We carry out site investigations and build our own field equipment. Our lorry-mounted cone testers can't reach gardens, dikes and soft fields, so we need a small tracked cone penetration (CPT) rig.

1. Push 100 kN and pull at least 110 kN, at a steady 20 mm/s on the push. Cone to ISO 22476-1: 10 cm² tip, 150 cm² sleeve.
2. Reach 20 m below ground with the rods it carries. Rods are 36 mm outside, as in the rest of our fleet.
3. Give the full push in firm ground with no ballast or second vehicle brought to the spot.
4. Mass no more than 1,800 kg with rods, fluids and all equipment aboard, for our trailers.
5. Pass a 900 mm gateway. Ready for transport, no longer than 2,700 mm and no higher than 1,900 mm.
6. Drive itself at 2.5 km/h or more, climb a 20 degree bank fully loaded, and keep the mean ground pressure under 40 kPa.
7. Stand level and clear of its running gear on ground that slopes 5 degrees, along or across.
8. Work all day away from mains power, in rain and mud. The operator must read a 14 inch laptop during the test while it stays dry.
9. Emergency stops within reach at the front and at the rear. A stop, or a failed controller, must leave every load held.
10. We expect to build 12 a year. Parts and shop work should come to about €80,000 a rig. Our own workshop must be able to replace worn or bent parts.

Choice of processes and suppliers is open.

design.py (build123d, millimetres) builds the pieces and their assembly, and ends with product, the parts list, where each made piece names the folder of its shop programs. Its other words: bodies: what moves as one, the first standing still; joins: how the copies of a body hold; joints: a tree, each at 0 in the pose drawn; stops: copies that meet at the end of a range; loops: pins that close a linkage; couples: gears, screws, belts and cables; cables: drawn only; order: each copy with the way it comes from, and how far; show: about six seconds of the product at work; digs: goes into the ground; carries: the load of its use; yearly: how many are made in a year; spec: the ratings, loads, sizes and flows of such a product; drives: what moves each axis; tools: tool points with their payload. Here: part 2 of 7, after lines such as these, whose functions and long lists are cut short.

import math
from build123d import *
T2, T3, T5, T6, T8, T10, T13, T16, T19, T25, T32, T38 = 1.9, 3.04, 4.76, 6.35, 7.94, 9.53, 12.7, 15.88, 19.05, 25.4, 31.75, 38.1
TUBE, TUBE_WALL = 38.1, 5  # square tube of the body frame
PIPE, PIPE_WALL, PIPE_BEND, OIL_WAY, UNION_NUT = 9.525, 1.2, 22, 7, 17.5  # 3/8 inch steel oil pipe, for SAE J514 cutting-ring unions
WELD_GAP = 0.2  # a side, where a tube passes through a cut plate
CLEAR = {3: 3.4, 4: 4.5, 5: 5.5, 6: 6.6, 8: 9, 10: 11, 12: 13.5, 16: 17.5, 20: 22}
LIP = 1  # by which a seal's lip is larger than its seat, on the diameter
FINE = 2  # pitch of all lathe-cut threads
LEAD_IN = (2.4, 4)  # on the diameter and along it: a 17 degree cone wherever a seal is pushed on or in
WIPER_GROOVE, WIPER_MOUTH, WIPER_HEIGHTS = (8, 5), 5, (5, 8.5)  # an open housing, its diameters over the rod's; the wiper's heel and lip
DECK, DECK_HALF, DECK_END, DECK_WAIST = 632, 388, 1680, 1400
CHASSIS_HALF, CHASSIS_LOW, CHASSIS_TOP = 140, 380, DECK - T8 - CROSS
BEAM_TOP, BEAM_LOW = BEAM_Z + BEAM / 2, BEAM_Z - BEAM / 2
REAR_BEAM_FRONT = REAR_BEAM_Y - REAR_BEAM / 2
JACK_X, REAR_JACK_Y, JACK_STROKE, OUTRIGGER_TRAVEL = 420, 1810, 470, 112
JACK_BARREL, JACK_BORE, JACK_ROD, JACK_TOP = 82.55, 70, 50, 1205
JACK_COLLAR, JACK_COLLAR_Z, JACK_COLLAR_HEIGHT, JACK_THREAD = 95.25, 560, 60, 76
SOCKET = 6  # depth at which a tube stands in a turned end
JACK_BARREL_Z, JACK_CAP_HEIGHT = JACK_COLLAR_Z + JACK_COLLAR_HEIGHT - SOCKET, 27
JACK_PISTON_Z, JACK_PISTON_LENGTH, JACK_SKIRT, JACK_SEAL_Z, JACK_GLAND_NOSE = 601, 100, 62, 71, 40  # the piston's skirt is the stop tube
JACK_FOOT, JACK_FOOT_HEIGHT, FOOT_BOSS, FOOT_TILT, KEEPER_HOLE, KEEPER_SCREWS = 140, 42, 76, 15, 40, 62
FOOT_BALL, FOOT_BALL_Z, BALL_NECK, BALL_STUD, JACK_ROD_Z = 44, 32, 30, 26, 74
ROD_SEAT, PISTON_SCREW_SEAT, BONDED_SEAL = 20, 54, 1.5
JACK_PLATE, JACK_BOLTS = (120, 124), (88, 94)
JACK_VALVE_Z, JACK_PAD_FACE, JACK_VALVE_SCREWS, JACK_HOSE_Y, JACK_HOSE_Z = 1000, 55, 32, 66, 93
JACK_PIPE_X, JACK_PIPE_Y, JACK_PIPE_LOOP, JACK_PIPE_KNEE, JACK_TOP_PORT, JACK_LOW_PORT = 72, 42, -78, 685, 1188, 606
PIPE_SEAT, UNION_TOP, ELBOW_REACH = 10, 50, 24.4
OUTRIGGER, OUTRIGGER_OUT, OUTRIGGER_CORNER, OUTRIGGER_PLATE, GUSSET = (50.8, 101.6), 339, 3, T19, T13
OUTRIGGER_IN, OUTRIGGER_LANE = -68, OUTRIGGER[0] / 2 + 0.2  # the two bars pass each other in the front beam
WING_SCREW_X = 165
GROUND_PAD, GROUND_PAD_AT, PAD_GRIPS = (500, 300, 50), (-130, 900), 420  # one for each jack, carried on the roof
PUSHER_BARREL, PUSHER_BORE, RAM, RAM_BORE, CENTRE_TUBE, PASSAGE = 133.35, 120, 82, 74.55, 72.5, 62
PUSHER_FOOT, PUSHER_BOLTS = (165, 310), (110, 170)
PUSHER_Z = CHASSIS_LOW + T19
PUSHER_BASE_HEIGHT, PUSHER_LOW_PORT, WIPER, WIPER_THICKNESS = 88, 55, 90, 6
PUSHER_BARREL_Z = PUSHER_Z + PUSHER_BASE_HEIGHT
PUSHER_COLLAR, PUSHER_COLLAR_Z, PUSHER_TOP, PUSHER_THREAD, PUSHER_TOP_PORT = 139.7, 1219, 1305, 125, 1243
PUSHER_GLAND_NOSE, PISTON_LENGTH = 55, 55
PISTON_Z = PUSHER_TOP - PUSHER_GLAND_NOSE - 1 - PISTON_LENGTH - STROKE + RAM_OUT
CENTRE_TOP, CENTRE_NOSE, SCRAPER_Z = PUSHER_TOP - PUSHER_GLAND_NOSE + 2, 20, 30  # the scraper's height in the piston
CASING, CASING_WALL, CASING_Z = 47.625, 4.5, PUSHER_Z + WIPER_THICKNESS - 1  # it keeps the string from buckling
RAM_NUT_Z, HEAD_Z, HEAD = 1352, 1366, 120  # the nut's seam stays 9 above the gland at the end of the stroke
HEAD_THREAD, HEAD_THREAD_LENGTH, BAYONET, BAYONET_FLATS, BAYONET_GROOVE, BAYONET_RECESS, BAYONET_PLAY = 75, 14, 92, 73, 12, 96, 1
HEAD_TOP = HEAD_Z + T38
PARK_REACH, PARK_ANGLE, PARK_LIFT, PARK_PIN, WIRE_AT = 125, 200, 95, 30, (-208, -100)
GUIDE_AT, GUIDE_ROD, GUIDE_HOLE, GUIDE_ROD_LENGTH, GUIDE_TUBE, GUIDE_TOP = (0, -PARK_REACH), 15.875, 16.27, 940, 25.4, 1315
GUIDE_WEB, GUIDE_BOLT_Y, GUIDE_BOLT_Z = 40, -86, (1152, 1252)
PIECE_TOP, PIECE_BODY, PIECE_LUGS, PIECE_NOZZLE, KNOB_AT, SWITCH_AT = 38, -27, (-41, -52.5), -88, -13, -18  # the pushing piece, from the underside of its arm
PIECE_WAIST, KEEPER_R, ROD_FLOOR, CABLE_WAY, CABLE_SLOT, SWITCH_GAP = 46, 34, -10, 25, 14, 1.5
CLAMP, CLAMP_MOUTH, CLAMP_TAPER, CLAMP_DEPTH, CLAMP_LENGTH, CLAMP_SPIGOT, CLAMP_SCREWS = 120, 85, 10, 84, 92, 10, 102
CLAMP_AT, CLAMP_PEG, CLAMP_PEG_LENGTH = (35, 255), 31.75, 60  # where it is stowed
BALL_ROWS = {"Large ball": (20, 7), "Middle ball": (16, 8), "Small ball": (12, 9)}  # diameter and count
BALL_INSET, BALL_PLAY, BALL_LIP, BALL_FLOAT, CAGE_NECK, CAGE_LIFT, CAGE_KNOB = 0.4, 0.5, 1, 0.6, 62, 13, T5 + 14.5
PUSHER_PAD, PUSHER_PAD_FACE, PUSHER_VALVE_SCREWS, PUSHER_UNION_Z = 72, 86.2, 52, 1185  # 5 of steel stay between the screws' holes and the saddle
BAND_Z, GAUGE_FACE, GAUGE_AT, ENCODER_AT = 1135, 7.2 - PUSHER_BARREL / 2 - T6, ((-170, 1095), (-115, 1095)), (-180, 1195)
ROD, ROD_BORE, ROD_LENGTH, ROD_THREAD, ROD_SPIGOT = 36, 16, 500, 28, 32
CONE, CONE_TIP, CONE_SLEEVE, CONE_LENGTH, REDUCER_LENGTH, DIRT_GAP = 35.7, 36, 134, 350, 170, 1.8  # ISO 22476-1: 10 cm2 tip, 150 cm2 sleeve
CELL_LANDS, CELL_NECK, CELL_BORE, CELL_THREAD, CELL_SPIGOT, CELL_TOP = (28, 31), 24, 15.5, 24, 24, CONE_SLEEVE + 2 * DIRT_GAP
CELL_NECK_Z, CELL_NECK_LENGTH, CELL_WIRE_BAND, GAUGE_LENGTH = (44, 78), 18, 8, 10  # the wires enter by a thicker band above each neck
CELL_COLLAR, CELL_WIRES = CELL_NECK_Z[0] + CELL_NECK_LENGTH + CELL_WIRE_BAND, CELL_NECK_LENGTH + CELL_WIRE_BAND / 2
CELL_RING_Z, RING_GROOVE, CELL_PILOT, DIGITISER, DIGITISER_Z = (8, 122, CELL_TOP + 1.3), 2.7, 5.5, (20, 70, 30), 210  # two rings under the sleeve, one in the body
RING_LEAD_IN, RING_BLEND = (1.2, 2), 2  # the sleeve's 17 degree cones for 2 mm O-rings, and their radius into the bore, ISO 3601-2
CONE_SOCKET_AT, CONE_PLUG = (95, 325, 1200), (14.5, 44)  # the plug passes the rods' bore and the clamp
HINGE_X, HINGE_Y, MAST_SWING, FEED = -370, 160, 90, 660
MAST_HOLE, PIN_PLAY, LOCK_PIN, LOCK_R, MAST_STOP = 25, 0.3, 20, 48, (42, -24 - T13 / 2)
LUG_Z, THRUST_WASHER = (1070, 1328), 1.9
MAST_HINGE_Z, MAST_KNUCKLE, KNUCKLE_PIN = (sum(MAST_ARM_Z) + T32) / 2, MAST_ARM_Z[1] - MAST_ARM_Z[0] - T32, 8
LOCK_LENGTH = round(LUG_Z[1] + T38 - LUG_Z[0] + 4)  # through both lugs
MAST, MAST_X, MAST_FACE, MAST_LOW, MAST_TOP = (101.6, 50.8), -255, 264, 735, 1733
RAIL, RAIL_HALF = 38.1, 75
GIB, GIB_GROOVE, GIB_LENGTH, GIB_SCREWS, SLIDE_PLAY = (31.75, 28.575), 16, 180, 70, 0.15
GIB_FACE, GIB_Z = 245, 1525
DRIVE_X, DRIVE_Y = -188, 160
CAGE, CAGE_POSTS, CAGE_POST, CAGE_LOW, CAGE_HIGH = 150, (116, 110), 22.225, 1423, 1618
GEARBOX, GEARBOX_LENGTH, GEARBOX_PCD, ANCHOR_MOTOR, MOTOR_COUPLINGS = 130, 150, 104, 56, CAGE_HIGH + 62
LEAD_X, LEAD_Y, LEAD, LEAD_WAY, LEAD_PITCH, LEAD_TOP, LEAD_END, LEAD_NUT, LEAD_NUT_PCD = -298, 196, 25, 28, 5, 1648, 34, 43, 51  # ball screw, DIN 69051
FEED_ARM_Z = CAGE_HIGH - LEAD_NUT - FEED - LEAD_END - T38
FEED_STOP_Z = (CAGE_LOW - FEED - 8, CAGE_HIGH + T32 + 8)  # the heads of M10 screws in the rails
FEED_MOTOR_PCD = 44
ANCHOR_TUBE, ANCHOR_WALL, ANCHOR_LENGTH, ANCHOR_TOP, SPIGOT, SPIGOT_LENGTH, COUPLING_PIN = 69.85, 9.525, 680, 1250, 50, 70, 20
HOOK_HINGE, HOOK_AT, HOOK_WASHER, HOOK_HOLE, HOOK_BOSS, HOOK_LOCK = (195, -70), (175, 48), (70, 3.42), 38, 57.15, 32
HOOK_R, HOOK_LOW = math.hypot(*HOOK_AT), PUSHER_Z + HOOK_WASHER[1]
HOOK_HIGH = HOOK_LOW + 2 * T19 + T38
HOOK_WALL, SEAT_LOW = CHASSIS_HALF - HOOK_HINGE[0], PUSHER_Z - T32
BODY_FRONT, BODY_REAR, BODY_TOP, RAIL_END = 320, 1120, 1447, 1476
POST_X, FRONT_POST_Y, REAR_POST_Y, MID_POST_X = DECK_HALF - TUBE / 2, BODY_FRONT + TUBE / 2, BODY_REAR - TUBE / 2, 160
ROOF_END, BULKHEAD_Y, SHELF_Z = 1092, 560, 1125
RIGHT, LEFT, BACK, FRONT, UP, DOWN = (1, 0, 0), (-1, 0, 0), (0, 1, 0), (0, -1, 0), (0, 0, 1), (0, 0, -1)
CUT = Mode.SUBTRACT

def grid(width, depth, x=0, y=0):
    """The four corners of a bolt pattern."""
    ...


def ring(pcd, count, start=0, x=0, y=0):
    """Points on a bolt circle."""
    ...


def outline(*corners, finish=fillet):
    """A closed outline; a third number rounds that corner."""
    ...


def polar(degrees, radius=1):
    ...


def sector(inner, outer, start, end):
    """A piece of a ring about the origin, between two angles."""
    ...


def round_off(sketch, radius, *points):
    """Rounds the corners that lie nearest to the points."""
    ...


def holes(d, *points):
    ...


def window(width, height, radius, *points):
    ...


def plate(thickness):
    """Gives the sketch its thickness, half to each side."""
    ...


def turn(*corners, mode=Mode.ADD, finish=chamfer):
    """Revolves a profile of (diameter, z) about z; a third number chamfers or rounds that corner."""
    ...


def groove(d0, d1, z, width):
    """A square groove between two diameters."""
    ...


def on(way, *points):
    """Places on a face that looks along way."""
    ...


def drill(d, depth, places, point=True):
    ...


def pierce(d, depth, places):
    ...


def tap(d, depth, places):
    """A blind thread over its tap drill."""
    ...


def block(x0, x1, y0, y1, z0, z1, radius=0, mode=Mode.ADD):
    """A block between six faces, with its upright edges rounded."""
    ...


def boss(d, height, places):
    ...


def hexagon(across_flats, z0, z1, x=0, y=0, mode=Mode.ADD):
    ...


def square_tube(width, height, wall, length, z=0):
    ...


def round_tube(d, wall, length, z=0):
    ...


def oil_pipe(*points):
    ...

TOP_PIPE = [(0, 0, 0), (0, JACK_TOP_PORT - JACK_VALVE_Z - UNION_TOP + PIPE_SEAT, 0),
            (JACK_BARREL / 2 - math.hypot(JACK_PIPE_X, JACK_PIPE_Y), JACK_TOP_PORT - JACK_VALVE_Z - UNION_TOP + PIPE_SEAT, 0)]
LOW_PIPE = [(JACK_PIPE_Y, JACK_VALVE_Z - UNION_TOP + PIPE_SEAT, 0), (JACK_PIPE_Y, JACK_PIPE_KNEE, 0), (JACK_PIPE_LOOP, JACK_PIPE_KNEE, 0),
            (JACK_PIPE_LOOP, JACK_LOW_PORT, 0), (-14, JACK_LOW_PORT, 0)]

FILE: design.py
def gland(rod, bore, thread, flange, nose, thread_length):
    """A screwed gland. Its flange bears on z = 0 and its nose points up; the wiper's lip stands out of its open housing, and rod seal and O-ring have their grooves."""
    mouth, (heel, width) = rod + WIPER_MOUTH, WIPER_GROOVE
    with BuildPart() as part:
        turn((mouth, -8), (flange, -8, 1), (flange, 0), (thread - 3, 0), (thread - 3, 4), (thread, 4, 1), (thread, thread_length, 1),
             (bore - 0.1, thread_length), (bore - 0.1, nose, 1), (rod + 0.1, nose, 0.5), (rod + 0.1, -1), (mouth, -1))
        groove(rod, rod + heel, -1 - width, width)
        groove(rod, rod + 10, 8, 8)
        groove(bore - 4.8, bore, nose - 10, 4)
        drill(6, 5, on(DOWN, *[(x, y, -8) for x, y in ring(flange - 14, 2, 90)]))  # for the pin spanner
    return part.part


def rod_wiper(rod):
    """Its heel stands on z = 0, and its lip points up; both are drawn free."""
    heel, (shoulder, tip) = rod + WIPER_GROOVE[0] + LIP / 2, WIPER_HEIGHTS
    with BuildPart() as part:
        turn((rod + 1, 0), (heel, 0), (heel, shoulder), (rod + 4.6, shoulder), (rod + 1, tip), (rod - LIP, tip), (rod + 1, shoulder))
    return part.part


def seal(inner, outer, height):
    """A lip seal for a groove of these sizes. Its lips point up, and are drawn free, into the faces that they press on."""
    with BuildPart() as part:
        lip = (outer - inner) / 4
        turn((inner, 0), (outer, 0), (outer + LIP, height), (outer - lip, height), ((inner + outer) / 2, height / 2), (inner + lip, height), (inner - LIP, height))
    return part.part


def compact_seal(inner, outer, height):
    """A double-acting piston seal between its two wear rings; the sealing ring is drawn free."""
    with BuildPart() as part:
        round_tube(outer, (outer - inner) / 2, height)
        turn((outer, 6), (outer + 2 * LIP, 8), (outer + 2 * LIP, height - 8), (outer, height - 6))
        for z in (4, height - 5):
            groove(outer - 1.5, outer + 1, z, 1)
    return part.part


def o_ring(bore, cord):
    with BuildPart() as part:
        Torus((bore + cord) / 2, cord / 2)
    return part.part


def make_jack_barrel():
    with BuildPart() as barrel:
        round_tube(JACK_BARREL, (JACK_BARREL - JACK_BORE) / 2, JACK_TOP - JACK_CAP_HEIGHT - JACK_BARREL_Z)
    return barrel.part


def make_jack_cap():
    port = JACK_TOP_PORT - JACK_TOP + JACK_CAP_HEIGHT
    with BuildPart() as cap:
        turn((0, -SOCKET), (JACK_BORE - 0.2, -SOCKET, 1), (JACK_BORE - 0.2, 0), (JACK_BARREL, 0), (JACK_BARREL, JACK_CAP_HEIGHT, 1.5), (0, JACK_CAP_HEIGHT))
        drill(10, SOCKET + port + 5, on(DOWN, (0, 0, -SOCKET)))
        pierce(OIL_WAY, JACK_BARREL / 2, on(RIGHT, (JACK_BARREL / 2, 0, port)))
    return cap.part


def make_jack_collar():
    top, seat = JACK_COLLAR_HEIGHT, JACK_COLLAR_HEIGHT - SOCKET
    with BuildPart() as collar:
        turn((JACK_THREAD, 0), (JACK_COLLAR, 0, 1), (JACK_COLLAR, top, 1), (JACK_BARREL + 0.2, top), (JACK_BARREL + 0.2, seat), (JACK_BORE, seat),
             (JACK_BORE, 24 + LEAD_IN[1]), (JACK_BORE + LEAD_IN[0], 24), (JACK_THREAD + 1, 24), (JACK_THREAD + 1, 19), (JACK_THREAD, 19))
        pierce(8, 15, on(RIGHT, (JACK_COLLAR / 2, 0, JACK_LOW_PORT - JACK_COLLAR_Z)))
    return collar.part


def make_jack_gland():
    return gland(JACK_ROD, JACK_BORE, JACK_THREAD, 92, JACK_GLAND_NOSE, 20)


def make_jack_piston():
    """At full stroke its skirt stands on the gland, and keeps the wear rings 100 from the gland's bearing."""
    top, skirt = JACK_PISTON_LENGTH, JACK_BORE - 8
    with BuildPart() as piston:
        turn((JACK_ROD + 0.1, 0, 0.5), (skirt, 0, 1), (skirt, JACK_SKIRT), (JACK_BORE - 0.4, JACK_SKIRT, 1), (JACK_BORE - 0.4, top, 1), (26, top, 0.5), (26, PISTON_SCREW_SEAT),
             (16.5, PISTON_SCREW_SEAT), (16.5, ROD_SEAT), (JACK_ROD + 0.1, ROD_SEAT))
        groove(JACK_BORE - 12, JACK_BORE, JACK_SEAL_Z, 20)
    return piston.part


def make_jack_rod():
    """Both ends are alike, each with a lead-in for the gland's seals."""
    length, end = JACK_PISTON_Z + ROD_SEAT - JACK_ROD_Z, JACK_ROD - LEAD_IN[0]
    with BuildPart() as rod:
        turn((0, 0), (end, 0), (JACK_ROD, LEAD_IN[1]), (JACK_ROD, length - LEAD_IN[1]), (end, length), (0, length))
        tap(16, 32, on(UP, (0, 0, length)) + on(DOWN, (0, 0, 0)))
    return rod.part


def make_jack_ball():
    """A ball stud about the origin. Its neck bears on the rod's end, and is tightened by a tommy bar."""
    shoulder, flat = JACK_ROD_Z - FOOT_BALL_Z, math.sqrt(FOOT_BALL ** 2 - 12 ** 2) / 2
    with BuildPart() as stud:
        Sphere(FOOT_BALL / 2)
        split(bisect_by=Plane.XY.offset(-flat))
        turn((0, 0), (BALL_NECK, 0), (BALL_NECK, shoulder), (13, shoulder), (13, shoulder + 4), (16, shoulder + 4), (16, shoulder + BALL_STUD, 1.5), (0, shoulder + BALL_STUD))
        pierce(6, BALL_NECK, on(RIGHT, (BALL_NECK / 2, 0, shoulder - 14)))
    return stud.part


def make_jack_foot():
    """It swivels on the ball, so that it lies flat on a slope and the load stays on the rod's axis; the hole under the seat holds grease."""
    top, seat = JACK_FOOT_HEIGHT, FOOT_BALL + 0.1
    with BuildPart() as foot:
        turn((0, 0), (JACK_FOOT, 0, 2), (JACK_FOOT, 8), (FOOT_BOSS, 20), (FOOT_BOSS, top, 1), (seat, top, 0.5), (seat, FOOT_BALL_Z), (0, FOOT_BALL_Z))
        with Locations((0, 0, FOOT_BALL_Z)):
            Sphere(seat / 2, mode=CUT)
        drill(16, top - 9, [(0, 0, top)])
        tap(6, 10, [(x, y, top) for x, y in ring(KEEPER_SCREWS, 3)])
    return foot.part


def make_foot_keeper():
    """The raised foot hangs on the ball by it."""
    with BuildPart() as keeper:
        with BuildSketch():
            Circle(FOOT_BOSS / 2)
            holes(KEEPER_HOLE, (0, 0))
            holes(CLEAR[6], *ring(KEEPER_SCREWS, 3))
        extrude(amount=T5)
    return keeper.part


def make_jack_flange():
    with BuildPart() as flange:
        with BuildSketch():
            RectangleRounded(*JACK_PLATE, 6)
            holes(JACK_BARREL + 2 * WELD_GAP, (0, 0))
            holes(CLEAR[10], *grid(*JACK_BOLTS))
        plate(T13)
    return flange.part


def jack_seat(x0, width):
    """The collar drops through it, and the port elbow through its slot."""
    with BuildPart() as seat:
        with BuildSketch():
            with Locations((x0, 0)):
                Rectangle(JACK_PLATE[0] / 2 - x0, width, align=(Align.MIN, Align.CENTER))
            holes(JACK_COLLAR + 2, (0, 0))
            window(60, 32, 1, (JACK_PLATE[0] / 2, 0))
            holes(10, *grid(*JACK_BOLTS))
        plate(T13)
    return seat.part


def make_jack_seat():
    return jack_seat(OUTRIGGER_OUT - JACK_X, JACK_PLATE[1])


def make_rear_jack_seat():
    return jack_seat(REAR_JACK_Y - REAR_BEAM_FRONT, 2 * CHASSIS_HALF - 10)


def valve_pad(barrel, face, width, screws, depth=11.5):
    """A saddle that gives a valve a flat seat on a barrel; its face looks along x."""
    with BuildPart() as pad:
        with BuildSketch():
            with Locations((face, 0)):
                Rectangle(face - barrel / 3, width, align=(Align.MAX, Align.CENTER))
            holes(barrel, (0, 0))
        plate(T19)
        tap(6, depth, on(RIGHT, (face, screws / 2, 0), (face, -screws / 2, 0)))
    return pad.part


def make_jack_pad():
    return valve_pad(JACK_BARREL, JACK_PAD_FACE, 48, JACK_VALVE_SCREWS)


def make_jack_valve():
    """Double pilot check valve with a pipe union above and below; the origin is on the jack's axis."""
    back = JACK_PAD_FACE + 27
    with BuildPart() as valve:
        block(-28, 52, JACK_PAD_FACE, back, -42, 42, 3)
        block(-64, -20, back - 5, back, -42, 42)
        boss(14, 2 * JACK_HOSE_Z + 14, [(5, JACK_HOSE_Y, -JACK_HOSE_Z - 7)])  # hose stems
        for s in (1, -1):
            z0, z1 = sorted((s * 8, s * 30))
            extrude(Pos(0, 0, z0) * outline((46, 58), (JACK_PIPE_X - 7, JACK_PIPE_Y - 7), (JACK_PIPE_X + 7, JACK_PIPE_Y + 7), (50, 76)), z1 - z0, dir=UP)
            hexagon(UNION_NUT, z0, z1, JACK_PIPE_X, JACK_PIPE_Y)
            hexagon(UNION_NUT, *sorted((s * 34, s * UNION_TOP)), JACK_PIPE_X, JACK_PIPE_Y)
            boss(14, 4, on((0, 0, s), (JACK_PIPE_X, JACK_PIPE_Y, s * 30)))
            pierce(PIPE, PIPE_SEAT, on((0, 0, s), (JACK_PIPE_X, JACK_PIPE_Y, s * UNION_TOP)))
            pierce(OIL_WAY, 28, on((0, 0, s), (JACK_PIPE_X, JACK_PIPE_Y, s * UNION_TOP)))
            boss(17, 3, on(FRONT, (-54, back - 5, s * 19)))
            boss(12, 30, on(LEFT, (5, JACK_HOSE_Y, s * JACK_HOSE_Z)))
            pierce(CLEAR[6], 27, on(BACK, (s * JACK_VALVE_SCREWS / 2, back, 0)))
    return valve.part


def make_port_elbow():
    """Weld-on elbow. Its foot is on x = 0, and the pipe meets it from below."""
    with BuildPart() as elbow:
        hexagon(17, -14, 9, ELBOW_REACH, 0)
        boss(16, ELBOW_REACH, on(RIGHT, (0, 0, 0)))
        pierce(OIL_WAY, ELBOW_REACH + 2, on(LEFT, (0, 0, 0)))
        pierce(OIL_WAY, 17, on(DOWN, (ELBOW_REACH, 0, -14)))
    return elbow.part


def make_jack_top_pipe():
    with BuildPart() as pipe:
        oil_pipe(*TOP_PIPE)
    return pipe.part


def make_jack_low_pipe():
    with BuildPart() as pipe:
        oil_pipe(*LOW_PIPE)
    return pipe.part


def make_outrigger_beam():
    """Solid flat bar, on edge; 273 of it stay in the front beam at full reach."""
    width, height = OUTRIGGER
    with BuildPart() as beam:
        block(-width / 2, width / 2, -height / 2, height / 2, 0, OUTRIGGER_OUT - OUTRIGGER_IN, OUTRIGGER_CORNER)
    return beam.part


def make_outrigger_plate():
    with BuildPart() as end:
        with BuildSketch():
            Rectangle(JACK_PLATE[1], 126, align=(Align.CENTER, Align.MAX))
        plate(OUTRIGGER_PLATE)
    return end.part


def make_outrigger_gusset():
    with BuildPart() as gusset:
        with BuildSketch():
            add(outline((0, 0), (0, -122), (114, -8), (114, 0)))
            add(outline((10, -10, 6), (10, -53, 6), (53, -10, 6)), mode=CUT)
        plate(GUSSET)
    return gusset.part


def make_stop_strip():
    with BuildPart() as strip:
        with BuildSketch():
            add(outline((-24, -20, 12), (JACK_X - JACK_PLATE[0] / 2 - 6 - WING_SCREW_X, -20), (JACK_X - JACK_PLATE[0] / 2 - 6 - WING_SCREW_X, 20), (-24, 20, 12)))
            with Locations((OUTRIGGER_TRAVEL / 2, 0)):
                SlotOverall(OUTRIGGER_TRAVEL + 12.4, 12.4, mode=CUT)
        plate(T6)
    return strip.part


def make_ground_pad():
    """Laid under a jack's foot, it spreads the pull of the string over 0.15 m2."""
    with BuildPart() as pad:
        with BuildSketch():
            RectangleRounded(*GROUND_PAD[:2], 25)
            with GridLocations(PAD_GRIPS, 0, 2, 1):
                SlotOverall(110, 28, rotation=90, mode=CUT)
        extrude(amount=GROUND_PAD[2])
    return pad.part


def make_pad_peg():
    with BuildPart() as peg:
        boss(T25, 3 * GROUND_PAD[2] + 30, [(0, 0, 0)])
    return peg.part


# ================================================================ Pusher
PARK_AT = Vector(GUIDE_AT) + polar(PARK_ANGLE, PARK_REACH)
PARK_SWING, PARK_SEATED = PARK_ANGLE - 90, HEAD_Z + HEAD_THREAD_LENGTH - PIECE_LUGS[1] - HEAD_TOP  # from parked to over the ram, and the arm's height when the lugs are in
CLAMP_Z = DECK + CLAMP_SPIGOT + CLAMP_LENGTH
CLAMP_THROAT = CLAMP_MOUTH - 2 * CLAMP_DEPTH * math.tan(math.radians(CLAMP_TAPER))
BALL_PCD = {d: ROD + d - 2 * BALL_INSET for d, _ in BALL_ROWS.values()}  # with no rod in the clamp, the balls stand a little inside its diameter
BALL_DEPTH = {d: (CLAMP_MOUTH - pcd - d / math.cos(math.radians(CLAMP_TAPER))) / 2 / math.tan(math.radians(CLAMP_TAPER)) for d, pcd in BALL_PCD.items()}
POCKET_FLOOR = {d: pcd / 2 - math.sqrt(d ** 2 - (d - BALL_LIP) ** 2) / 2 + 0.3 * (BALL_PLAY + BALL_LIP) - BALL_FLOAT for d, pcd in BALL_PCD.items()}  # the radius at which the drill's cone begins
SWITCH_REACH = BAYONET / 2 - ROD / 2 - SWITCH_GAP
FEED_PIPE_X = PUSHER_BARREL / 2 + ELBOW_REACH
FEED_PIPE_Z = PUSHER_Z + PUSHER_LOW_PORT + 14


def make_pusher_foot():
    with BuildPart() as foot:
        with BuildSketch():
            RectangleRounded(*PUSHER_FOOT, 15)
            holes(PUSHER_BARREL + 2 * WELD_GAP, (0, 0))
            holes(CLEAR[16], *grid(*PUSHER_BOLTS))
        plate(T19)
    return foot.part


def make_pusher_base():
    top, gallery, recess = PUSHER_BASE_HEIGHT, (PUSHER_BORE + CENTRE_TUBE) / 4, CASING_Z + T6 - PUSHER_Z
    with BuildPart() as base:
        turn((WIPER, 0), (PUSHER_BARREL, 0, 1), (PUSHER_BARREL, top), (PUSHER_BORE - 0.2, top), (PUSHER_BORE - 0.2, top + SOCKET, 1), (CENTRE_TUBE + 0.2, top + SOCKET, 0.5),
             (CENTRE_TUBE + 0.2, top), (PASSAGE, top), (PASSAGE, recess), (WIPER, recess))
        drill(10, top + SOCKET - PUSHER_LOW_PORT + 6, [(gallery, 0, top + SOCKET)])
        pierce(8, PUSHER_BARREL / 2 - gallery, on(RIGHT, (PUSHER_BARREL / 2, 0, PUSHER_LOW_PORT)))
    return base.part


def make_dirt_wiper():
    with BuildPart() as wiper:
        with BuildSketch():
            Circle(WIPER / 2 - 1)
            holes(ROD, (0, 0))
        extrude(amount=WIPER_THICKNESS)
    return wiper.part


def make_pusher_barrel():
    with BuildPart() as barrel:
        round_tube(PUSHER_BARREL, (PUSHER_BARREL - PUSHER_BORE) / 2, PUSHER_COLLAR_Z + SOCKET - PUSHER_BARREL_Z)
    return barrel.part


def make_centre_tube():
    with BuildPart() as tube:
        round_tube(CENTRE_TUBE, (CENTRE_TUBE - PASSAGE) / 2, CENTRE_TOP - PUSHER_BARREL_Z)
    return tube.part


def make_centre_nose():
    """Welded on the centre tube and dressed flush, it leads the piston's seal and scraper on."""
    with BuildPart() as nose:
        turn((PASSAGE, 0), (CENTRE_TUBE, 0, 1), (CENTRE_TUBE, CENTRE_NOSE - LEAD_IN[1]), (CENTRE_TUBE - LEAD_IN[0], CENTRE_NOSE), (PASSAGE, CENTRE_NOSE, 2))
    return nose.part


def make_casing():
    with BuildPart() as casing:
        round_tube(CASING, CASING_WALL, CENTRE_TOP + CENTRE_NOSE - 2 - CASING_Z)
    return casing.part


def casing_ring(d):
    with BuildPart() as part:
        with BuildSketch():
            Circle(d / 2)
            holes(CASING + 2 * WELD_GAP, (0, 0))
        extrude(amount=T6)
    return part.part


def make_casing_flange():
    """The dirt wiper presses it into the recess of the base."""
    return casing_ring(WIPER - 1)


def make_casing_collar():
    return casing_ring(PASSAGE - 0.6)


def make_pusher_collar():
    """Under the thread, a 17 degree cone leads the piston's seal and the gland's O-ring into the bore."""
    top = PUSHER_TOP - PUSHER_COLLAR_Z
    with BuildPart() as collar:
        turn((PUSHER_BARREL + 0.2, 0), (PUSHER_COLLAR, 0, 1), (PUSHER_COLLAR, top, 1), (PUSHER_THREAD, top), (PUSHER_THREAD, top - 33), (PUSHER_THREAD + 1, top - 33),
             (PUSHER_THREAD + 1, top - 38), (PUSHER_THREAD - FINE, top - 38), (PUSHER_BORE, top - 43), (PUSHER_BORE, SOCKET), (PUSHER_BARREL + 0.2, SOCKET))
        pierce(8, 12, on(RIGHT, (PUSHER_COLLAR / 2, 0, PUSHER_TOP_PORT - PUSHER_COLLAR_Z)))
    return collar.part


def make_pusher_gland():
    return gland(RAM, PUSHER_BORE, PUSHER_THREAD, PUSHER_COLLAR, PUSHER_GLAND_NOSE, 34)


def make_pusher_piston():
    """Over the centre seal it carries a scraper in an open housing, which keeps rain and mud on the centre tube from that seal."""
    top, mouth, (heel, width) = PISTON_LENGTH, CENTRE_TUBE + WIPER_MOUTH, WIPER_GROOVE
    with BuildPart() as piston:
        turn((CENTRE_TUBE + 0.2, 0, 1), (PUSHER_BORE - 0.4, 0, 1), (PUSHER_BORE - 0.4, top - 12, 1), (96, top - 12), (96, top, 1), (RAM + 0.2, top),
             (RAM + 0.2, top - SOCKET), (mouth, top - SOCKET), (mouth, SCRAPER_Z), (CENTRE_TUBE + 0.2, SCRAPER_Z))
        groove(PUSHER_BORE - 12, PUSHER_BORE, 11, 20)
        groove(CENTRE_TUBE, CENTRE_TUBE + 10, 10, 8)
        groove(CENTRE_TUBE, CENTRE_TUBE + heel, SCRAPER_Z, width)
    return piston.part


def make_ram_tube():
    with BuildPart() as ram:
        round_tube(RAM, (RAM - RAM_BORE) / 2, RAM_NUT_Z - PISTON_Z - PISTON_LENGTH + SOCKET)
    return ram.part


def make_ram_nut():
    """The head is screwed onto it; its shoulder leads the gland's seals onto the ram."""
    seat, pilot, relief = HEAD_Z - RAM_NUT_Z, RAM_BORE - 0.2, HEAD_THREAD - 3
    top = seat + HEAD_THREAD_LENGTH
    with BuildPart() as nut:
        turn((PASSAGE, -SOCKET), (pilot, -SOCKET, 0.5), (pilot, 0), (RAM, 0), (RAM, seat - LEAD_IN[1]), (RAM - LEAD_IN[0], seat), (relief, seat),
             (relief, seat + 3), (HEAD_THREAD, seat + 3), (HEAD_THREAD, top, 1), (PASSAGE, top, 1))
    return nut.part


def head_mouth():
    across = BAYONET_FLATS + 2 * BAYONET_PLAY
    with BuildSketch(mode=Mode.PRIVATE) as mouth:
        Circle(BAYONET / 2 + BAYONET_PLAY)
        Rectangle(across, HEAD, mode=Mode.INTERSECT)
        round_off(mouth, 7, *grid(across, 56))
    return mouth.sketch


def make_ram_head():
    """A bayonet socket: the pushing piece's lugs pass the oblong mouth, and turn under its two lips. The clamp stands in the same mouth."""
    half, ear, lip = HEAD / 2, PARK_REACH + 20, HEAD_THREAD_LENGTH + BAYONET_GROOVE
    with BuildPart() as head:
        with BuildSketch():
            add(outline((half, half, 8), (-half, half, 8), (-half, -half, 8), (-20, -half, 15), (-20, -ear, 18), (20, -ear, 18), (20, -half, 15), (half, -half, 8)))
            holes(GUIDE_HOLE, GUIDE_AT)
        extrude(amount=T38)
        turn((0, 0), (HEAD_THREAD, 0), (HEAD_THREAD, HEAD_THREAD_LENGTH), (BAYONET_RECESS, HEAD_THREAD_LENGTH), (BAYONET_RECESS, lip), (0, lip), mode=CUT)
        extrude(Pos(0, 0, lip) * head_mouth(), T38 - lip, dir=UP, mode=CUT)
        pierce(8, 24, on(RIGHT, (half, 0, HEAD_THREAD_LENGTH / 2)) + on(BACK, (0, half, HEAD_THREAD_LENGTH / 2)))  # set screws
        pierce(8, T38, [(0, PARK_PIN - PARK_REACH, T38)])
    return head.part


def make_wire_arm():
    """The depth encoder's wire hangs in its eye."""
    x, y = WIRE_AT
    with BuildPart() as arm:
        with BuildSketch():
            add(outline((-HEAD / 2, -20), (x - 12, y + 12, 8), (x - 12, y - 14, 8), (x + 12, y - 14, 20), (-HEAD / 2, -50)))
            holes(6, WIRE_AT)
        plate(T6)
    return arm.part


def make_clamp_body(grinding_stock=0):
    """To pull, the cone's cable is unplugged and the clamp dropped over it and the string onto the head: three rows of balls wedge between the rod and its taper. The top face is z = 0."""
    foot, end = -CLAMP_LENGTH, -CLAMP_LENGTH - CLAMP_SPIGOT
    mouth, throat = CLAMP_MOUTH - 2 * grinding_stock, CLAMP_THROAT - 2 * grinding_stock
    with BuildPart() as body:
        turn((mouth, 0), (CLAMP, 0, 1), (CLAMP, foot, 2), (BAYONET_FLATS, foot), (BAYONET_FLATS, end, 1.5), (ROD + 2, end, 3), (ROD + 2, -CLAMP_DEPTH), (throat, -CLAMP_DEPTH))
        tap(8, 16, [(x, y, 0) for x, y in ring(CLAMP_SCREWS, 2)])
    return body.part


def cage_blank():
    top, flange, steps, end = CAGE_KNOB + 9, -CAGE_LIFT - 3, (-39.5, -62), 2 - CLAMP_DEPTH
    with BuildPart() as cage:
        turn((46, top, 1), (CAGE_NECK, top, 1), (CAGE_NECK, -CAGE_LIFT), (70, -CAGE_LIFT), (70, flange), (63, flange), (63, steps[0]), (58, steps[0]), (58, steps[1]),
             (52, steps[1]), (52, end, 0.5), (38, end, 1), (38, steps[1]), (42, steps[1]), (42, steps[0]), (46, steps[0]))
    return cage.part


def make_ball_cage():
    """Each pocket ends in a lip that keeps its ball. Lifted by its knobs, the cage frees the rod; turned, it rests with them on the screw heads and stays open."""
    with BuildPart() as cage:
        add(cage_blank())
        for d, count in BALL_ROWS.values():
            pockets = [place for k in range(count) for place in on(polar(k * 360 / count), Vector(polar(k * 360 / count, 33)) - (0, 0, BALL_DEPTH[d]))]
            drill(d + BALL_PLAY, 33 - POCKET_FLOOR[d], pockets)
            pierce(d - BALL_LIP, 18, pockets)
        pierce(8, 10, on(BACK, (0, CAGE_NECK / 2, CAGE_KNOB)) + on(FRONT, (0, -CAGE_NECK / 2, CAGE_KNOB)))
    return cage.part


def make_locking_plate():
    with BuildPart() as lock:
        with BuildSketch():
            Circle(CLAMP / 2)
            holes(CAGE_NECK + 0.5, (0, 0))
            holes(CLEAR[8], *ring(CLAMP_SCREWS, 2))
        plate(T5)
    return lock.part


def make_clamp_peg():
    with BuildPart() as peg:
        boss(CLAMP_PEG, CLAMP_PEG_LENGTH, [(0, 0, 0)])
    return peg.part


def make_guide_rod():
    with BuildPart() as rod:
        boss(GUIDE_ROD, GUIDE_ROD_LENGTH, [(0, 0, -GUIDE_ROD_LENGTH)])
        tap(8, 18, [(0, 0, 0)])
    return rod.part


def make_guide_tube():
    with BuildPart() as tube:
        round_tube(GUIDE_TUBE, 4.5, GUIDE_TOP - PUSHER_Z - T19)
        pierce(6, 6, on(FRONT, (0, -GUIDE_TUBE / 2, 12)))  # drain
    return tube.part


def make_guide_web():
    """Welded along the guide tube, and bolted to a lug on the band and one on the collar."""
    front = GUIDE_AT[1] + GUIDE_TUBE / 2
    with BuildPart() as web:
        with BuildSketch():
            add(outline((front, PUSHER_Z + T19), (front + GUIDE_WEB, PUSHER_Z + T19), (front + GUIDE_WEB, PUSHER_TOP - 10, 6), (front, PUSHER_TOP - 10)))
            holes(CLEAR[8], *[(GUIDE_BOLT_Y, z) for z in GUIDE_BOLT_Z])
        plate(T6)
    return web.part


def make_guide_lug():
    """Its foot is welded to the band or the collar; the bolt is at the origin."""
    foot = -GUIDE_BOLT_Y - PUSHER_COLLAR / 2
    with BuildPart() as lug:
        with BuildSketch():
            add(outline((foot, -15), (foot, 15), (-14, 15, 8), (-14, -15, 8)))
            holes(8, (0, 0))
        plate(T10)
    return lug.part


def make_park_arm():
    """A fork on the guide rod, which is its origin. It opens the way that it swings, so that the cone's cable enters it; a pin in the arc gives the piece its quarter turn."""
    centre, waist, pin = (PARK_REACH, 0), PIECE_WAIST + 0.4, polar(-PARK_SWING, PARK_PIN)[:2]
    with BuildPart() as arm:
        with BuildSketch():
            with Locations(centre):
                Circle(BAYONET / 2)
            add(outline((PARK_REACH, 30), (-22, 16, 14), (-26, -43, 12), (4, -43, 12), (16, -18, 15), (PARK_REACH, -30)))
            with Locations((PARK_REACH, -30)):
                SlotCenterToCenter(60, waist, rotation=90, mode=CUT)
            with BuildLine(mode=Mode.PRIVATE):
                arc = CenterArc(centre, KEEPER_R, 45, 90)
            SlotArc(arc, 8.4, mode=CUT)
            holes(CLEAR[8], (0, 0))
            holes(8.4, pin)
        plate(T10)
    return arm.part


def pushing_blank():
    (lug, under), neck = PIECE_LUGS, BAYONET_FLATS - 1
    with BuildPart() as piece:
        turn((CABLE_WAY, PIECE_TOP, 2), (86, PIECE_TOP, 4), (86, T10), (PIECE_WAIST, T10), (PIECE_WAIST, -0.5), (BAYONET, -0.5), (BAYONET, PIECE_BODY, 1), (neck, PIECE_BODY),
             (neck, lug), (BAYONET, lug, 0.5), (BAYONET, under, 1), (50, under), (50, PIECE_NOZZLE), (48, PIECE_NOZZLE), (ROD + 1, PIECE_NOZZLE + 16), (ROD + 1, ROD_FLOOR),
             (CABLE_WAY, ROD_FLOOR))
    return piece.part


def make_pushing_piece():
    """It hangs in its arm by its waist, and is slotted from end to end for the cone's cable. The coned nozzle finds the top rod, which covers the switch and bears on the floor."""
    (lug, under), half = PIECE_LUGS, BAYONET / 2
    with BuildPart() as piece:
        add(pushing_blank())
        for s in (1, -1):
            block(-half, half, *sorted((s * BAYONET_FLATS / 2, s * half)), under, lug, mode=CUT)
        block(-CABLE_SLOT / 2, CABLE_SLOT / 2, -half, 0, PIECE_NOZZLE, PIECE_TOP, mode=CUT)
        tap(8, 14, on(RIGHT, (half, 0, KNOB_AT)))
        pierce(12, 32, on(BACK, (0, half, SWITCH_AT)))
        pierce(8, PIECE_TOP - T10, [(*polar(45, KEEPER_R)[:2], PIECE_TOP)])
    return piece.part


def make_ball_knob():
    with BuildPart() as knob:
        with Locations((0, 0, 20)):
            Sphere(14)
        turn((0, -10), (8, -10, 0.6), (8, 0), (13, 0), (13, 12), (0, 12))
    return knob.part


def make_proximity_switch():
    with BuildPart() as switch:
        turn((0, -SWITCH_REACH), (12, -SWITCH_REACH, 0.6), (12, 14), (9, 14), (9, 22), (0, 22))
        hexagon(17, 0, 4)
    return switch.part

def make_pusher_pad(grinding_stock=0):
    """The valve's O-ring seals on its ground face."""
    face = PUSHER_PAD_FACE + grinding_stock
    with BuildPart() as pad:
        add(valve_pad(PUSHER_COLLAR, face, PUSHER_PAD, PUSHER_VALVE_SCREWS, 11.5 + grinding_stock))
        pierce(8, face - PUSHER_BARREL / 2, on(RIGHT, (face, 0, 0)))
    return pad.part


def make_pusher_valve():
    """Load-holding and flow control valve with two quick couplings; the origin is on the pusher's axis, level with the port."""
    face, union = PUSHER_PAD_FACE, PUSHER_UNION_Z - PUSHER_TOP_PORT
    with BuildPart() as valve:
        block(face, face + 50, -36, 36, -24, 62, 4)
        hexagon(UNION_NUT, union, union + 16, FEED_PIPE_X, 0)
        boss(14, -24 - union, [(FEED_PIPE_X, 0, union)])
        pierce(PIPE, PIPE_SEAT, on(DOWN, (FEED_PIPE_X, 0, union)))
        pierce(OIL_WAY, 40, on(DOWN, (FEED_PIPE_X, 0, union)))
        for y in (-20, 20):
            boss(16, 130, [(face + 36, y, -154)])
            hexagon(24, -70, -34, face + 36, y)
            boss(26, 40, [(face + 36, y, -125)])
        boss(26, 34, on(RIGHT, (face + 50, 0, 40)))
        hexagon(30, 62, 84, face + 25, 0)
        boss(34, 36, [(face + 25, 0, 84)])
        pierce(CLEAR[6], 50, on(RIGHT, *[(face + 50, s * PUSHER_VALVE_SCREWS / 2, 0) for s in (1, -1)]))
        drill(8, 20, on(LEFT, (face, 0, 0)))
    return valve.part


def make_feed_pipe():
    with BuildPart() as pipe:
        round_tube(PIPE, PIPE_WALL, PUSHER_UNION_Z + PIPE_SEAT - FEED_PIPE_Z)
    return pipe.part


def make_band():
    with BuildPart() as band:
        round_tube(PUSHER_COLLAR, 3, 40)
    return band.part


def make_gauge_plate():
    """One tongue is welded to the band, the other to the collar."""
    with BuildPart() as panel:
        with BuildSketch():
            add(outline((-222, 1065, 8), (-80, 1065, 8), (-80, BAND_Z + 4, 8), (-36.5, BAND_Z + 4), (-36.5, BAND_Z + 36), (-80, BAND_Z + 36, 8),
                        (-80, PUSHER_COLLAR_Z + 4, 8), (-36.5, PUSHER_COLLAR_Z + 4), (-36.5, PUSHER_COLLAR_Z + 36), (-80, PUSHER_COLLAR_Z + 36, 8), (-95, 1240, 8), (-222, 1240, 8)))
            holes(10, *GAUGE_AT)
            holes(5, *[(ENCODER_AT[0] + s * 26, ENCODER_AT[1] + s * 30) for s in (1, -1)])
        plate(T6)
    return panel.part


def make_gauge():
    with BuildPart() as gauge:
        turn((0, -12), (10, -12, 0.5), (10, 0), (14, 0), (14, 8), (42, 8, 2), (42, 30, 1), (36, 30), (36, 28), (0, 28))
        hexagon(14, 0, 7)
        block(-1, 1, -4, 15, 28, 29)
    return gauge.part


def make_depth_encoder():
    with BuildPart() as encoder:
        block(-35, 35, -40, 40, 0, 50, 6)
        boss(10, 12, on(BACK, (WIRE_AT[0] - ENCODER_AT[0], 40, 36)))
        pierce(CLEAR[5], 50, [(s * 26, s * 30, 50) for s in (1, -1)])
        pierce(10, 15, [(s * 26, s * 30, 50) for s in (1, -1)])
    return encoder.part


def rod_body(length):
    """A hollow rod, its spigot down from z = 0 and its socket on top."""
    with BuildPart() as rod:
        turn((ROD_BORE, -ROD_SPIGOT), (ROD_THREAD, -ROD_SPIGOT, 1.5), (ROD_THREAD, -4), (ROD_THREAD - 3, -4), (ROD_THREAD - 3, 0), (ROD, 0, 0.5), (ROD, length, 0.5),
             (ROD_THREAD, length), (ROD_THREAD, length - 35), (ROD_THREAD - FINE, length - 35), (ROD_THREAD - FINE, length - 42), (ROD_BORE, length - 42))
    return rod.part


def make_sounding_rod():
    return rod_body(ROD_LENGTH)


def make_short_rod():
    return rod_body(REDUCER_LENGTH)


def make_cone_body():
    """The load cell is screwed into its lower end, where a plain bore takes the O-ring, and the digitiser is potted in its bore."""
    top, bore, socket, pilot = CONE_LENGTH - CONE_TIP - CELL_TOP, DIGITISER[0], CELL_SPIGOT + 2, CELL_THREAD + 0.1
    with BuildPart() as body:
        turn((pilot, 0, 0.6), (CONE, 0, 0.5), (CONE, top, 0.5), (ROD_THREAD, top), (ROD_THREAD, top - 35), (ROD_THREAD - FINE, top - 35), (ROD_THREAD - FINE, top - 42),
             (bore, top - 42), (bore, socket + 6), (CELL_THREAD - FINE, socket + 6), (CELL_THREAD - FINE, socket), (CELL_THREAD, socket), (CELL_THREAD, CELL_PILOT + 1), (pilot, CELL_PILOT + 1))
    return body.part


def make_load_cell():
    """Its lower neck carries the tip alone; the sleeve bears on the collar, so the upper neck carries both. The gauges' wires go through the bands into the bore."""
    (small, large), top, floor = CELL_LANDS, CELL_TOP + CELL_SPIGOT, CELL_NECK_Z[0] - 1
    with BuildPart() as cell:
        turn((0, 0), (small, 0, 0.5), (small, CELL_COLLAR), (large, CELL_COLLAR), (large, CELL_TOP), (CELL_THREAD, CELL_TOP), (CELL_THREAD, top, 1), (0, top))
        groove(CELL_THREAD - 3, large, CELL_TOP + CELL_PILOT, 3)
        for land, seat in zip((*CELL_LANDS, CELL_THREAD), CELL_RING_Z):
            groove(land - 3, large, seat, RING_GROOVE)
        for land, neck in zip(CELL_LANDS, CELL_NECK_Z):
            groove(CELL_NECK, large, neck, CELL_NECK_LENGTH)
            groove(land - 2, large, neck + CELL_NECK_LENGTH, CELL_WIRE_BAND)
            pierce(3, land - 2, on(RIGHT, (land / 2 - 1, 0, neck + CELL_WIRES)))
        drill(CELL_BORE, top - floor, [(0, 0, top)])
        tap(16, 22, on(DOWN, (0, 0, 0)))
    return cell.part


def make_strain_gauge():
    with BuildPart() as gauge:
        extrude(sector(CELL_NECK / 2, CELL_NECK / 2 + 0.5, -25, 25), GAUGE_LENGTH)
    return gauge.part


def make_digitiser():
    d, length, plug = DIGITISER
    with BuildPart() as digitiser:
        turn((0, 0), (d - 0.1, 0, 1), (d - 0.1, length, 1), (13, length), (13, length + plug, 2), (0, length + plug))
    return digitiser.part


def make_socket_tab():
    """It is welded to the mid post; the socket is at the origin."""
    post = MID_POST_X - TUBE / 2 - CONE_SOCKET_AT[0]
    with BuildPart() as tab:
        with BuildSketch():
            add(outline((post, -20), (post, 20), (-20, 20, 10), (-20, -20, 10)))
            holes(16, (0, 0))
        plate(T6)
    return tab.part


def make_cone_socket():
    """M12 A panel socket, IEC 61076-2-101; its flange bears on z = 0."""
    with BuildPart() as socket:
        turn((0, -15), (16, -15, 1), (16, 0), (12, 0), (12, -5), (0, -5))
        hexagon(19, 0, 4)
        pierce(12, 4, [(0, 0, 4)])
    return socket.part


def make_cone_plug():
    """Moulded on the cone's cable; its ring bears on z = 0."""
    d, length = CONE_PLUG
    with BuildPart() as plug:
        turn((0, -8.5), (12, -8.5, 0.5), (12, 0), (d, 0, 0.5), (d, 11, 0.5), (d - 1.5, 11), (d - 1.5, length - 14), (8, length), (0, length))
    return plug.part


def make_friction_sleeve(grinding_stock=0):
    """Both mouths, and the step that bears on the cell's collar, have a lead-in for the O-rings."""
    small, large = [d + 0.1 - 2 * grinding_stock for d in CELL_LANDS]
    outside, step, (flare, lead) = CONE + 0.2 + 2 * grinding_stock, CELL_COLLAR - DIRT_GAP, RING_LEAD_IN
    blend = () if grinding_stock else (RING_BLEND,)
    with BuildPart() as sleeve:
        turn((small + flare, 0), (outside, 0), (outside, CONE_SLEEVE), (large + flare, CONE_SLEEVE), (large, CONE_SLEEVE - lead, *blend),
             (large, step), (small + flare, step), (small, step - lead, *blend), (small, lead, *blend), finish=fillet)
    return sleeve.part


def make_cone_tip():
    height = (CONE - 1) / 2 / math.tan(math.radians(30))
    with BuildPart() as tip:
        turn((0, 0), (1, 0), (CONE, height), (CONE, CONE_TIP), (13, CONE_TIP), (13, CONE_TIP + 4), (16, CONE_TIP + 4), (16, CONE_TIP + 18, 1.5), (0, CONE_TIP + 18))
    return tip.part


# ================================================================ Anchor system
MAST_SIDE = MAST_X - MAST[0] / 2 - HINGE_X  # from here on, sizes of the hinge plates are measured from the hinge
CAGE_POST_AT = grid(*CAGE_POSTS, DRIVE_X, DRIVE_Y)
CAGE_BACK = GIB_FACE - T16
RAIL_X = [MAST_X + s * (RAIL_HALF - RAIL / 2) for s in (1, -1)]
GEARBOX_SCREWS = ring(GEARBOX_PCD, 8)
GIB_X = [MAST_X + s * (RAIL_HALF + SLIDE_PLAY + GIB_GROOVE / 2) for s in (1, -1)]
GIB_SCREW_AT = [(x, GIB_Z + k * GIB_SCREWS) for x in GIB_X for k in (-1, 0, 1)]


def make_mast_lug():
    """The lock pin has a hole for the stowed mast and one for the working mast."""
    post, end, inside, lobe = BODY_FRONT - HINGE_Y, BULKHEAD_Y - HINGE_Y, TUBE - DECK_HALF - HINGE_X, LOCK_R + 18
    with BuildPart() as lug:
        with BuildSketch():
            add(outline((-20, -24, 18), (28, -37, 10), (54, -37, 6), (lobe, -12, 14), (lobe, 20, 16), (35, 26, 10), (35, 112, 20), (58, 135, 20), (58, post + 8, 20),
                        (70, post + 30, 30), (70, end), (inside, end), (inside, post), (-20, post)))
            holes(MAST_HOLE, (0, 0))
            holes(LOCK_PIN + 0.5, (0, LOCK_R), (LOCK_R, 0))
        extrude(amount=T38)
    return lug.part


def make_mast_arm():
    front, back = MAST_FACE - HINGE_Y + 14, BODY_FRONT - HINGE_Y - 4
    with BuildPart() as arm:
        with BuildSketch():
            add(outline((-20, -24, 18), (24, -24, 18), (24, 56, 10), (16, 67, 10), (16, front, 6), (MAST_SIDE, front), (MAST_SIDE, back), (-20, back, 10)))
            holes(MAST_HOLE, (0, 0))
            holes(LOCK_PIN + 0.5, (0, LOCK_R))
        extrude(amount=T32)
    return arm.part


def make_mast_stop():
    with BuildPart() as stop:
        block(-T13 / 2, T13 / 2, -T13 / 2, T13 / 2, 0, T19)
    return stop.part


def make_mast_web():
    with BuildPart() as web:
        with BuildSketch():
            Rectangle(108, MAST_KNUCKLE)
        plate(T8)
    return web.part


def make_mast_knuckle():
    return knuckle(38.1, T6, MAST_KNUCKLE)


def make_feed_arm():
    front, back, x, y = MAST_FACE - HINGE_Y + 14, BODY_FRONT - HINGE_Y - 4, LEAD_X - HINGE_X, LEAD_Y - HINGE_Y
    with BuildPart() as arm:
        with BuildSketch():
            add(outline((-20, y - 30, 25), (x + 30, y - 30, 15), (x + 30, y + 29, 10), (x - 22, y + 29, 8), (x - 30, y + 22, 8), (15, y + 22, 6), (15, front, 6),
                        (MAST_SIDE, front), (MAST_SIDE, back), (-20, back, 10)))
            holes(17, (x, y))
            holes(CLEAR[6], *ring(FEED_MOTOR_PCD, 4, 45, x, y))
        extrude(amount=T38)
    return arm.part


def make_mast_tube():
    with BuildPart() as mast:
        square_tube(*MAST, 4.8, MAST_TOP - MAST_LOW)
    return mast.part


def make_mast_rail():
    with BuildPart() as rail:
        block(-RAIL / 2, RAIL / 2, -T13 / 2, T13 / 2, 0, MAST_TOP - MAST_LOW)
        pierce(10, T13, on(FRONT, *[(0, -T13 / 2, z - MAST_LOW) for z in FEED_STOP_Z]))
    return rail.part


def make_thrust_washer():
    with BuildPart() as washer:
        with BuildSketch():
            Circle(20)
            holes(MAST_HOLE + 0.2, (0, 0))
        extrude(amount=THRUST_WASHER)
    return washer.part


def hinge_pin(hole, grip, middle):
    """Ground bar, held in its knuckle by a spring pin along x."""
    d = hole - PIN_PLAY
    with BuildPart() as pin:
        turn((0, -2), (d, -2, 2), (d, grip + 2, 2), (0, grip + 2))
        pierce(KNUCKLE_PIN, d, on(RIGHT, (d / 2, 0, middle)))
    return pin.part


def knuckle(d, wall, length):
    with BuildPart() as tube:
        round_tube(d, wall, length)
        pierce(KNUCKLE_PIN, d, on(RIGHT, (d / 2, 0, length / 2)))
    return tube.part


def make_mast_pin():
    return hinge_pin(MAST_HOLE, LUG_Z[1] + T38 - LUG_Z[0], MAST_HINGE_Z - LUG_Z[0])


def make_hook_pin():
    return hinge_pin(HOOK_HOLE, BEAM_LOW - SEAT_LOW, (HOOK_LOW + HOOK_HIGH) / 2 - SEAT_LOW)


def make_mast_lock_pin():
    """It takes the anchor's torque at both arms. Its head bears on z = 0."""
    with BuildPart() as pin:
        turn((0, -LOCK_LENGTH), (LOCK_PIN, -LOCK_LENGTH, 3), (LOCK_PIN, 0), (27, 0), (27, 14, 1), (0, 14))
        tap(8, 13, [(0, 0, 14)])
    return pin.part


def make_gib():
    """It lies along x; its groove opens toward -y, and it is screwed from z = 0."""
    floor = MAST_FACE - T13 - SLIDE_PLAY - GIB_FACE
    with BuildPart() as gib:
        block(-GIB_LENGTH / 2, GIB_LENGTH / 2, -GIB[0] + GIB_GROOVE / 2, GIB_GROOVE / 2, 0, GIB[1])
        block(-GIB_LENGTH / 2, GIB_LENGTH / 2, -GIB[0] + GIB_GROOVE / 2, -GIB_GROOVE / 2, floor, floor + T13 + 2 * SLIDE_PLAY, mode=CUT)
        pierce(8, GIB[1], [(k * GIB_SCREWS, 0, GIB[1]) for k in (-1, 0, 1)])
    return gib.part


def make_carriage_back():
    with BuildPart() as back:
        with BuildSketch():
            add(outline((GIB_X[1] - 14, CAGE_LOW, 4), (DRIVE_X + CAGE / 2, CAGE_LOW), (DRIVE_X + CAGE / 2, CAGE_HIGH), (GIB_X[1] - 14, CAGE_HIGH, 4)))
            holes(CLEAR[8], *GIB_SCREW_AT)
        plate(T16)
    return back.part


def make_carriage_base():
    with BuildPart() as base:
        with BuildSketch():
            add(outline((-CAGE / 2, -CAGE / 2, 6), (CAGE / 2, -CAGE / 2, 6), (CAGE / 2, CAGE_BACK - DRIVE_Y), (-CAGE / 2, CAGE_BACK - DRIVE_Y)))
            holes(76.4, (0, 0))
            holes(CLEAR[10], *GEARBOX_SCREWS, *grid(*CAGE_POSTS))
        plate(T19)
    return base.part


def make_carriage_top():
    x, y, back = LEAD_X - DRIVE_X, LEAD_Y - DRIVE_Y, GIB_FACE - DRIVE_Y
    with BuildPart() as top:
        with BuildSketch():
            add(outline((-CAGE / 2, -CAGE / 2, 6), (CAGE / 2, -CAGE / 2, 6), (CAGE / 2, back, 6), (x - 33, back, 6), (x - 33, y - 33, 20), (-CAGE / 2, y - 33, 10)))
            holes(LEAD_WAY, (x, y))
            holes(48, (0, 0))  # the motor's couplings
            holes(CLEAR[10], *grid(*CAGE_POSTS))
            holes(6, *ring(LEAD_NUT_PCD, 6, 0, x, y))
        extrude(amount=T32)
    return top.part


def make_cage_post():
    length = CAGE_HIGH - CAGE_LOW - T19
    with BuildPart() as post:
        boss(CAGE_POST, length, [(0, 0, 0)])
        tap(10, 22, on(UP, (0, 0, length)) + on(DOWN, (0, 0, 0)))
    return post.part


def make_anchor_drive_case():
    """Orbital motor on a planetary gearbox; the gearbox's face is z = 0."""
    top = CAGE_HIGH - CAGE_LOW - 3
    with BuildPart() as case:
        turn((0, top), (74, top, 2), (74, top - 18, 2), (ANCHOR_MOTOR, top - 18), (ANCHOR_MOTOR, T19 + 2), (76, T19 + 2, 1), (76, 0), (GEARBOX - 8, 0, 1), (GEARBOX - 8, -26), (GEARBOX - 14, -26),
             (GEARBOX - 14, -100), (GEARBOX - 8, -100), (GEARBOX - 8, -125), (90, -GEARBOX_LENGTH), (55.1, -GEARBOX_LENGTH), (55.1, -90), (0, -90))
        groove(ANCHOR_MOTOR - 2, ANCHOR_MOTOR + 2, 60, 2)
        tap(10, 18, [(x, y, 0) for x, y in GEARBOX_SCREWS])
        for x in (-11, 11):  # hose couplings
            boss(16, MOTOR_COUPLINGS - CAGE_LOW - top, [(x, 0, top)])
            hexagon(18, MOTOR_COUPLINGS - CAGE_LOW - 22, MOTOR_COUPLINGS - CAGE_LOW - 4, x, 0)
    return case.part


def make_anchor_spindle():
    """Its shoulder is z = 0."""
    nose = CAGE_LOW - GEARBOX_LENGTH - ANCHOR_TOP
    with BuildPart() as spindle:
        turn((0, -SPIGOT_LENGTH), (SPIGOT, -SPIGOT_LENGTH, 3), (SPIGOT, 0), (ANCHOR_TUBE, 0), (ANCHOR_TUBE, nose - 0.5, 2), (55, nose - 0.5), (55, nose + 59.5), (0, nose + 59.5))
        pierce(COUPLING_PIN + 0.5, SPIGOT, on(BACK, (0, SPIGOT / 2, -SPIGOT_LENGTH / 2)))
    return spindle.part


def make_feed_motor_case():
    with BuildPart() as case:
        turn((0, -110), (58, -110, 3), (58, 0, 1), (16.1, 0), (16.1, -30), (0, -30))
        for z in (-88, -70):
            groove(56, 60, z, 2)
        tap(6, 14, [(x, y, 0) for x, y in ring(FEED_MOTOR_PCD, 4, 45)])
        drill(11.8, 10, on(DOWN, (-11, 0, -110), (11, 0, -110)))
        boss(20, 18, on(LEFT, (-27, 0, -50)))  # relief valve, which limits the thrust down
    return case.part


def make_feed_motor_shaft():
    with BuildPart() as shaft:
        turn((0, -29.5), (16, -29.5), (16, T38 + 26, 1), (0, T38 + 26))
        pierce(6, 16, on(BACK, (0, 8, T38 + 15)))
    return shaft.part


def make_lead_screw():
    """Ball screw 25 x 5; its lower end, at z = 0, is plain and bored for the motor's shaft."""
    length = LEAD_TOP - FEED_ARM_Z - T38 - 2
    with BuildPart() as screw:
        turn((16, 0), (LEAD, 0, 1), (LEAD, length, 2), (0, length), (0, 24), (16, 24))
        pierce(6, LEAD, on(BACK, (0, LEAD / 2, 13)))
    return screw.part


def make_lead_nut():
    with BuildPart() as nut:
        turn((LEAD + 0.2, 0), (62, 0, 0.5), (62, -10, 0.5), (40, -10), (40, -LEAD_NUT, 1), (LEAD + 0.2, -LEAD_NUT))
        pierce(CLEAR[6], 10, [(x, y, 0) for x, y in ring(LEAD_NUT_PCD, 6)])
    return nut.part
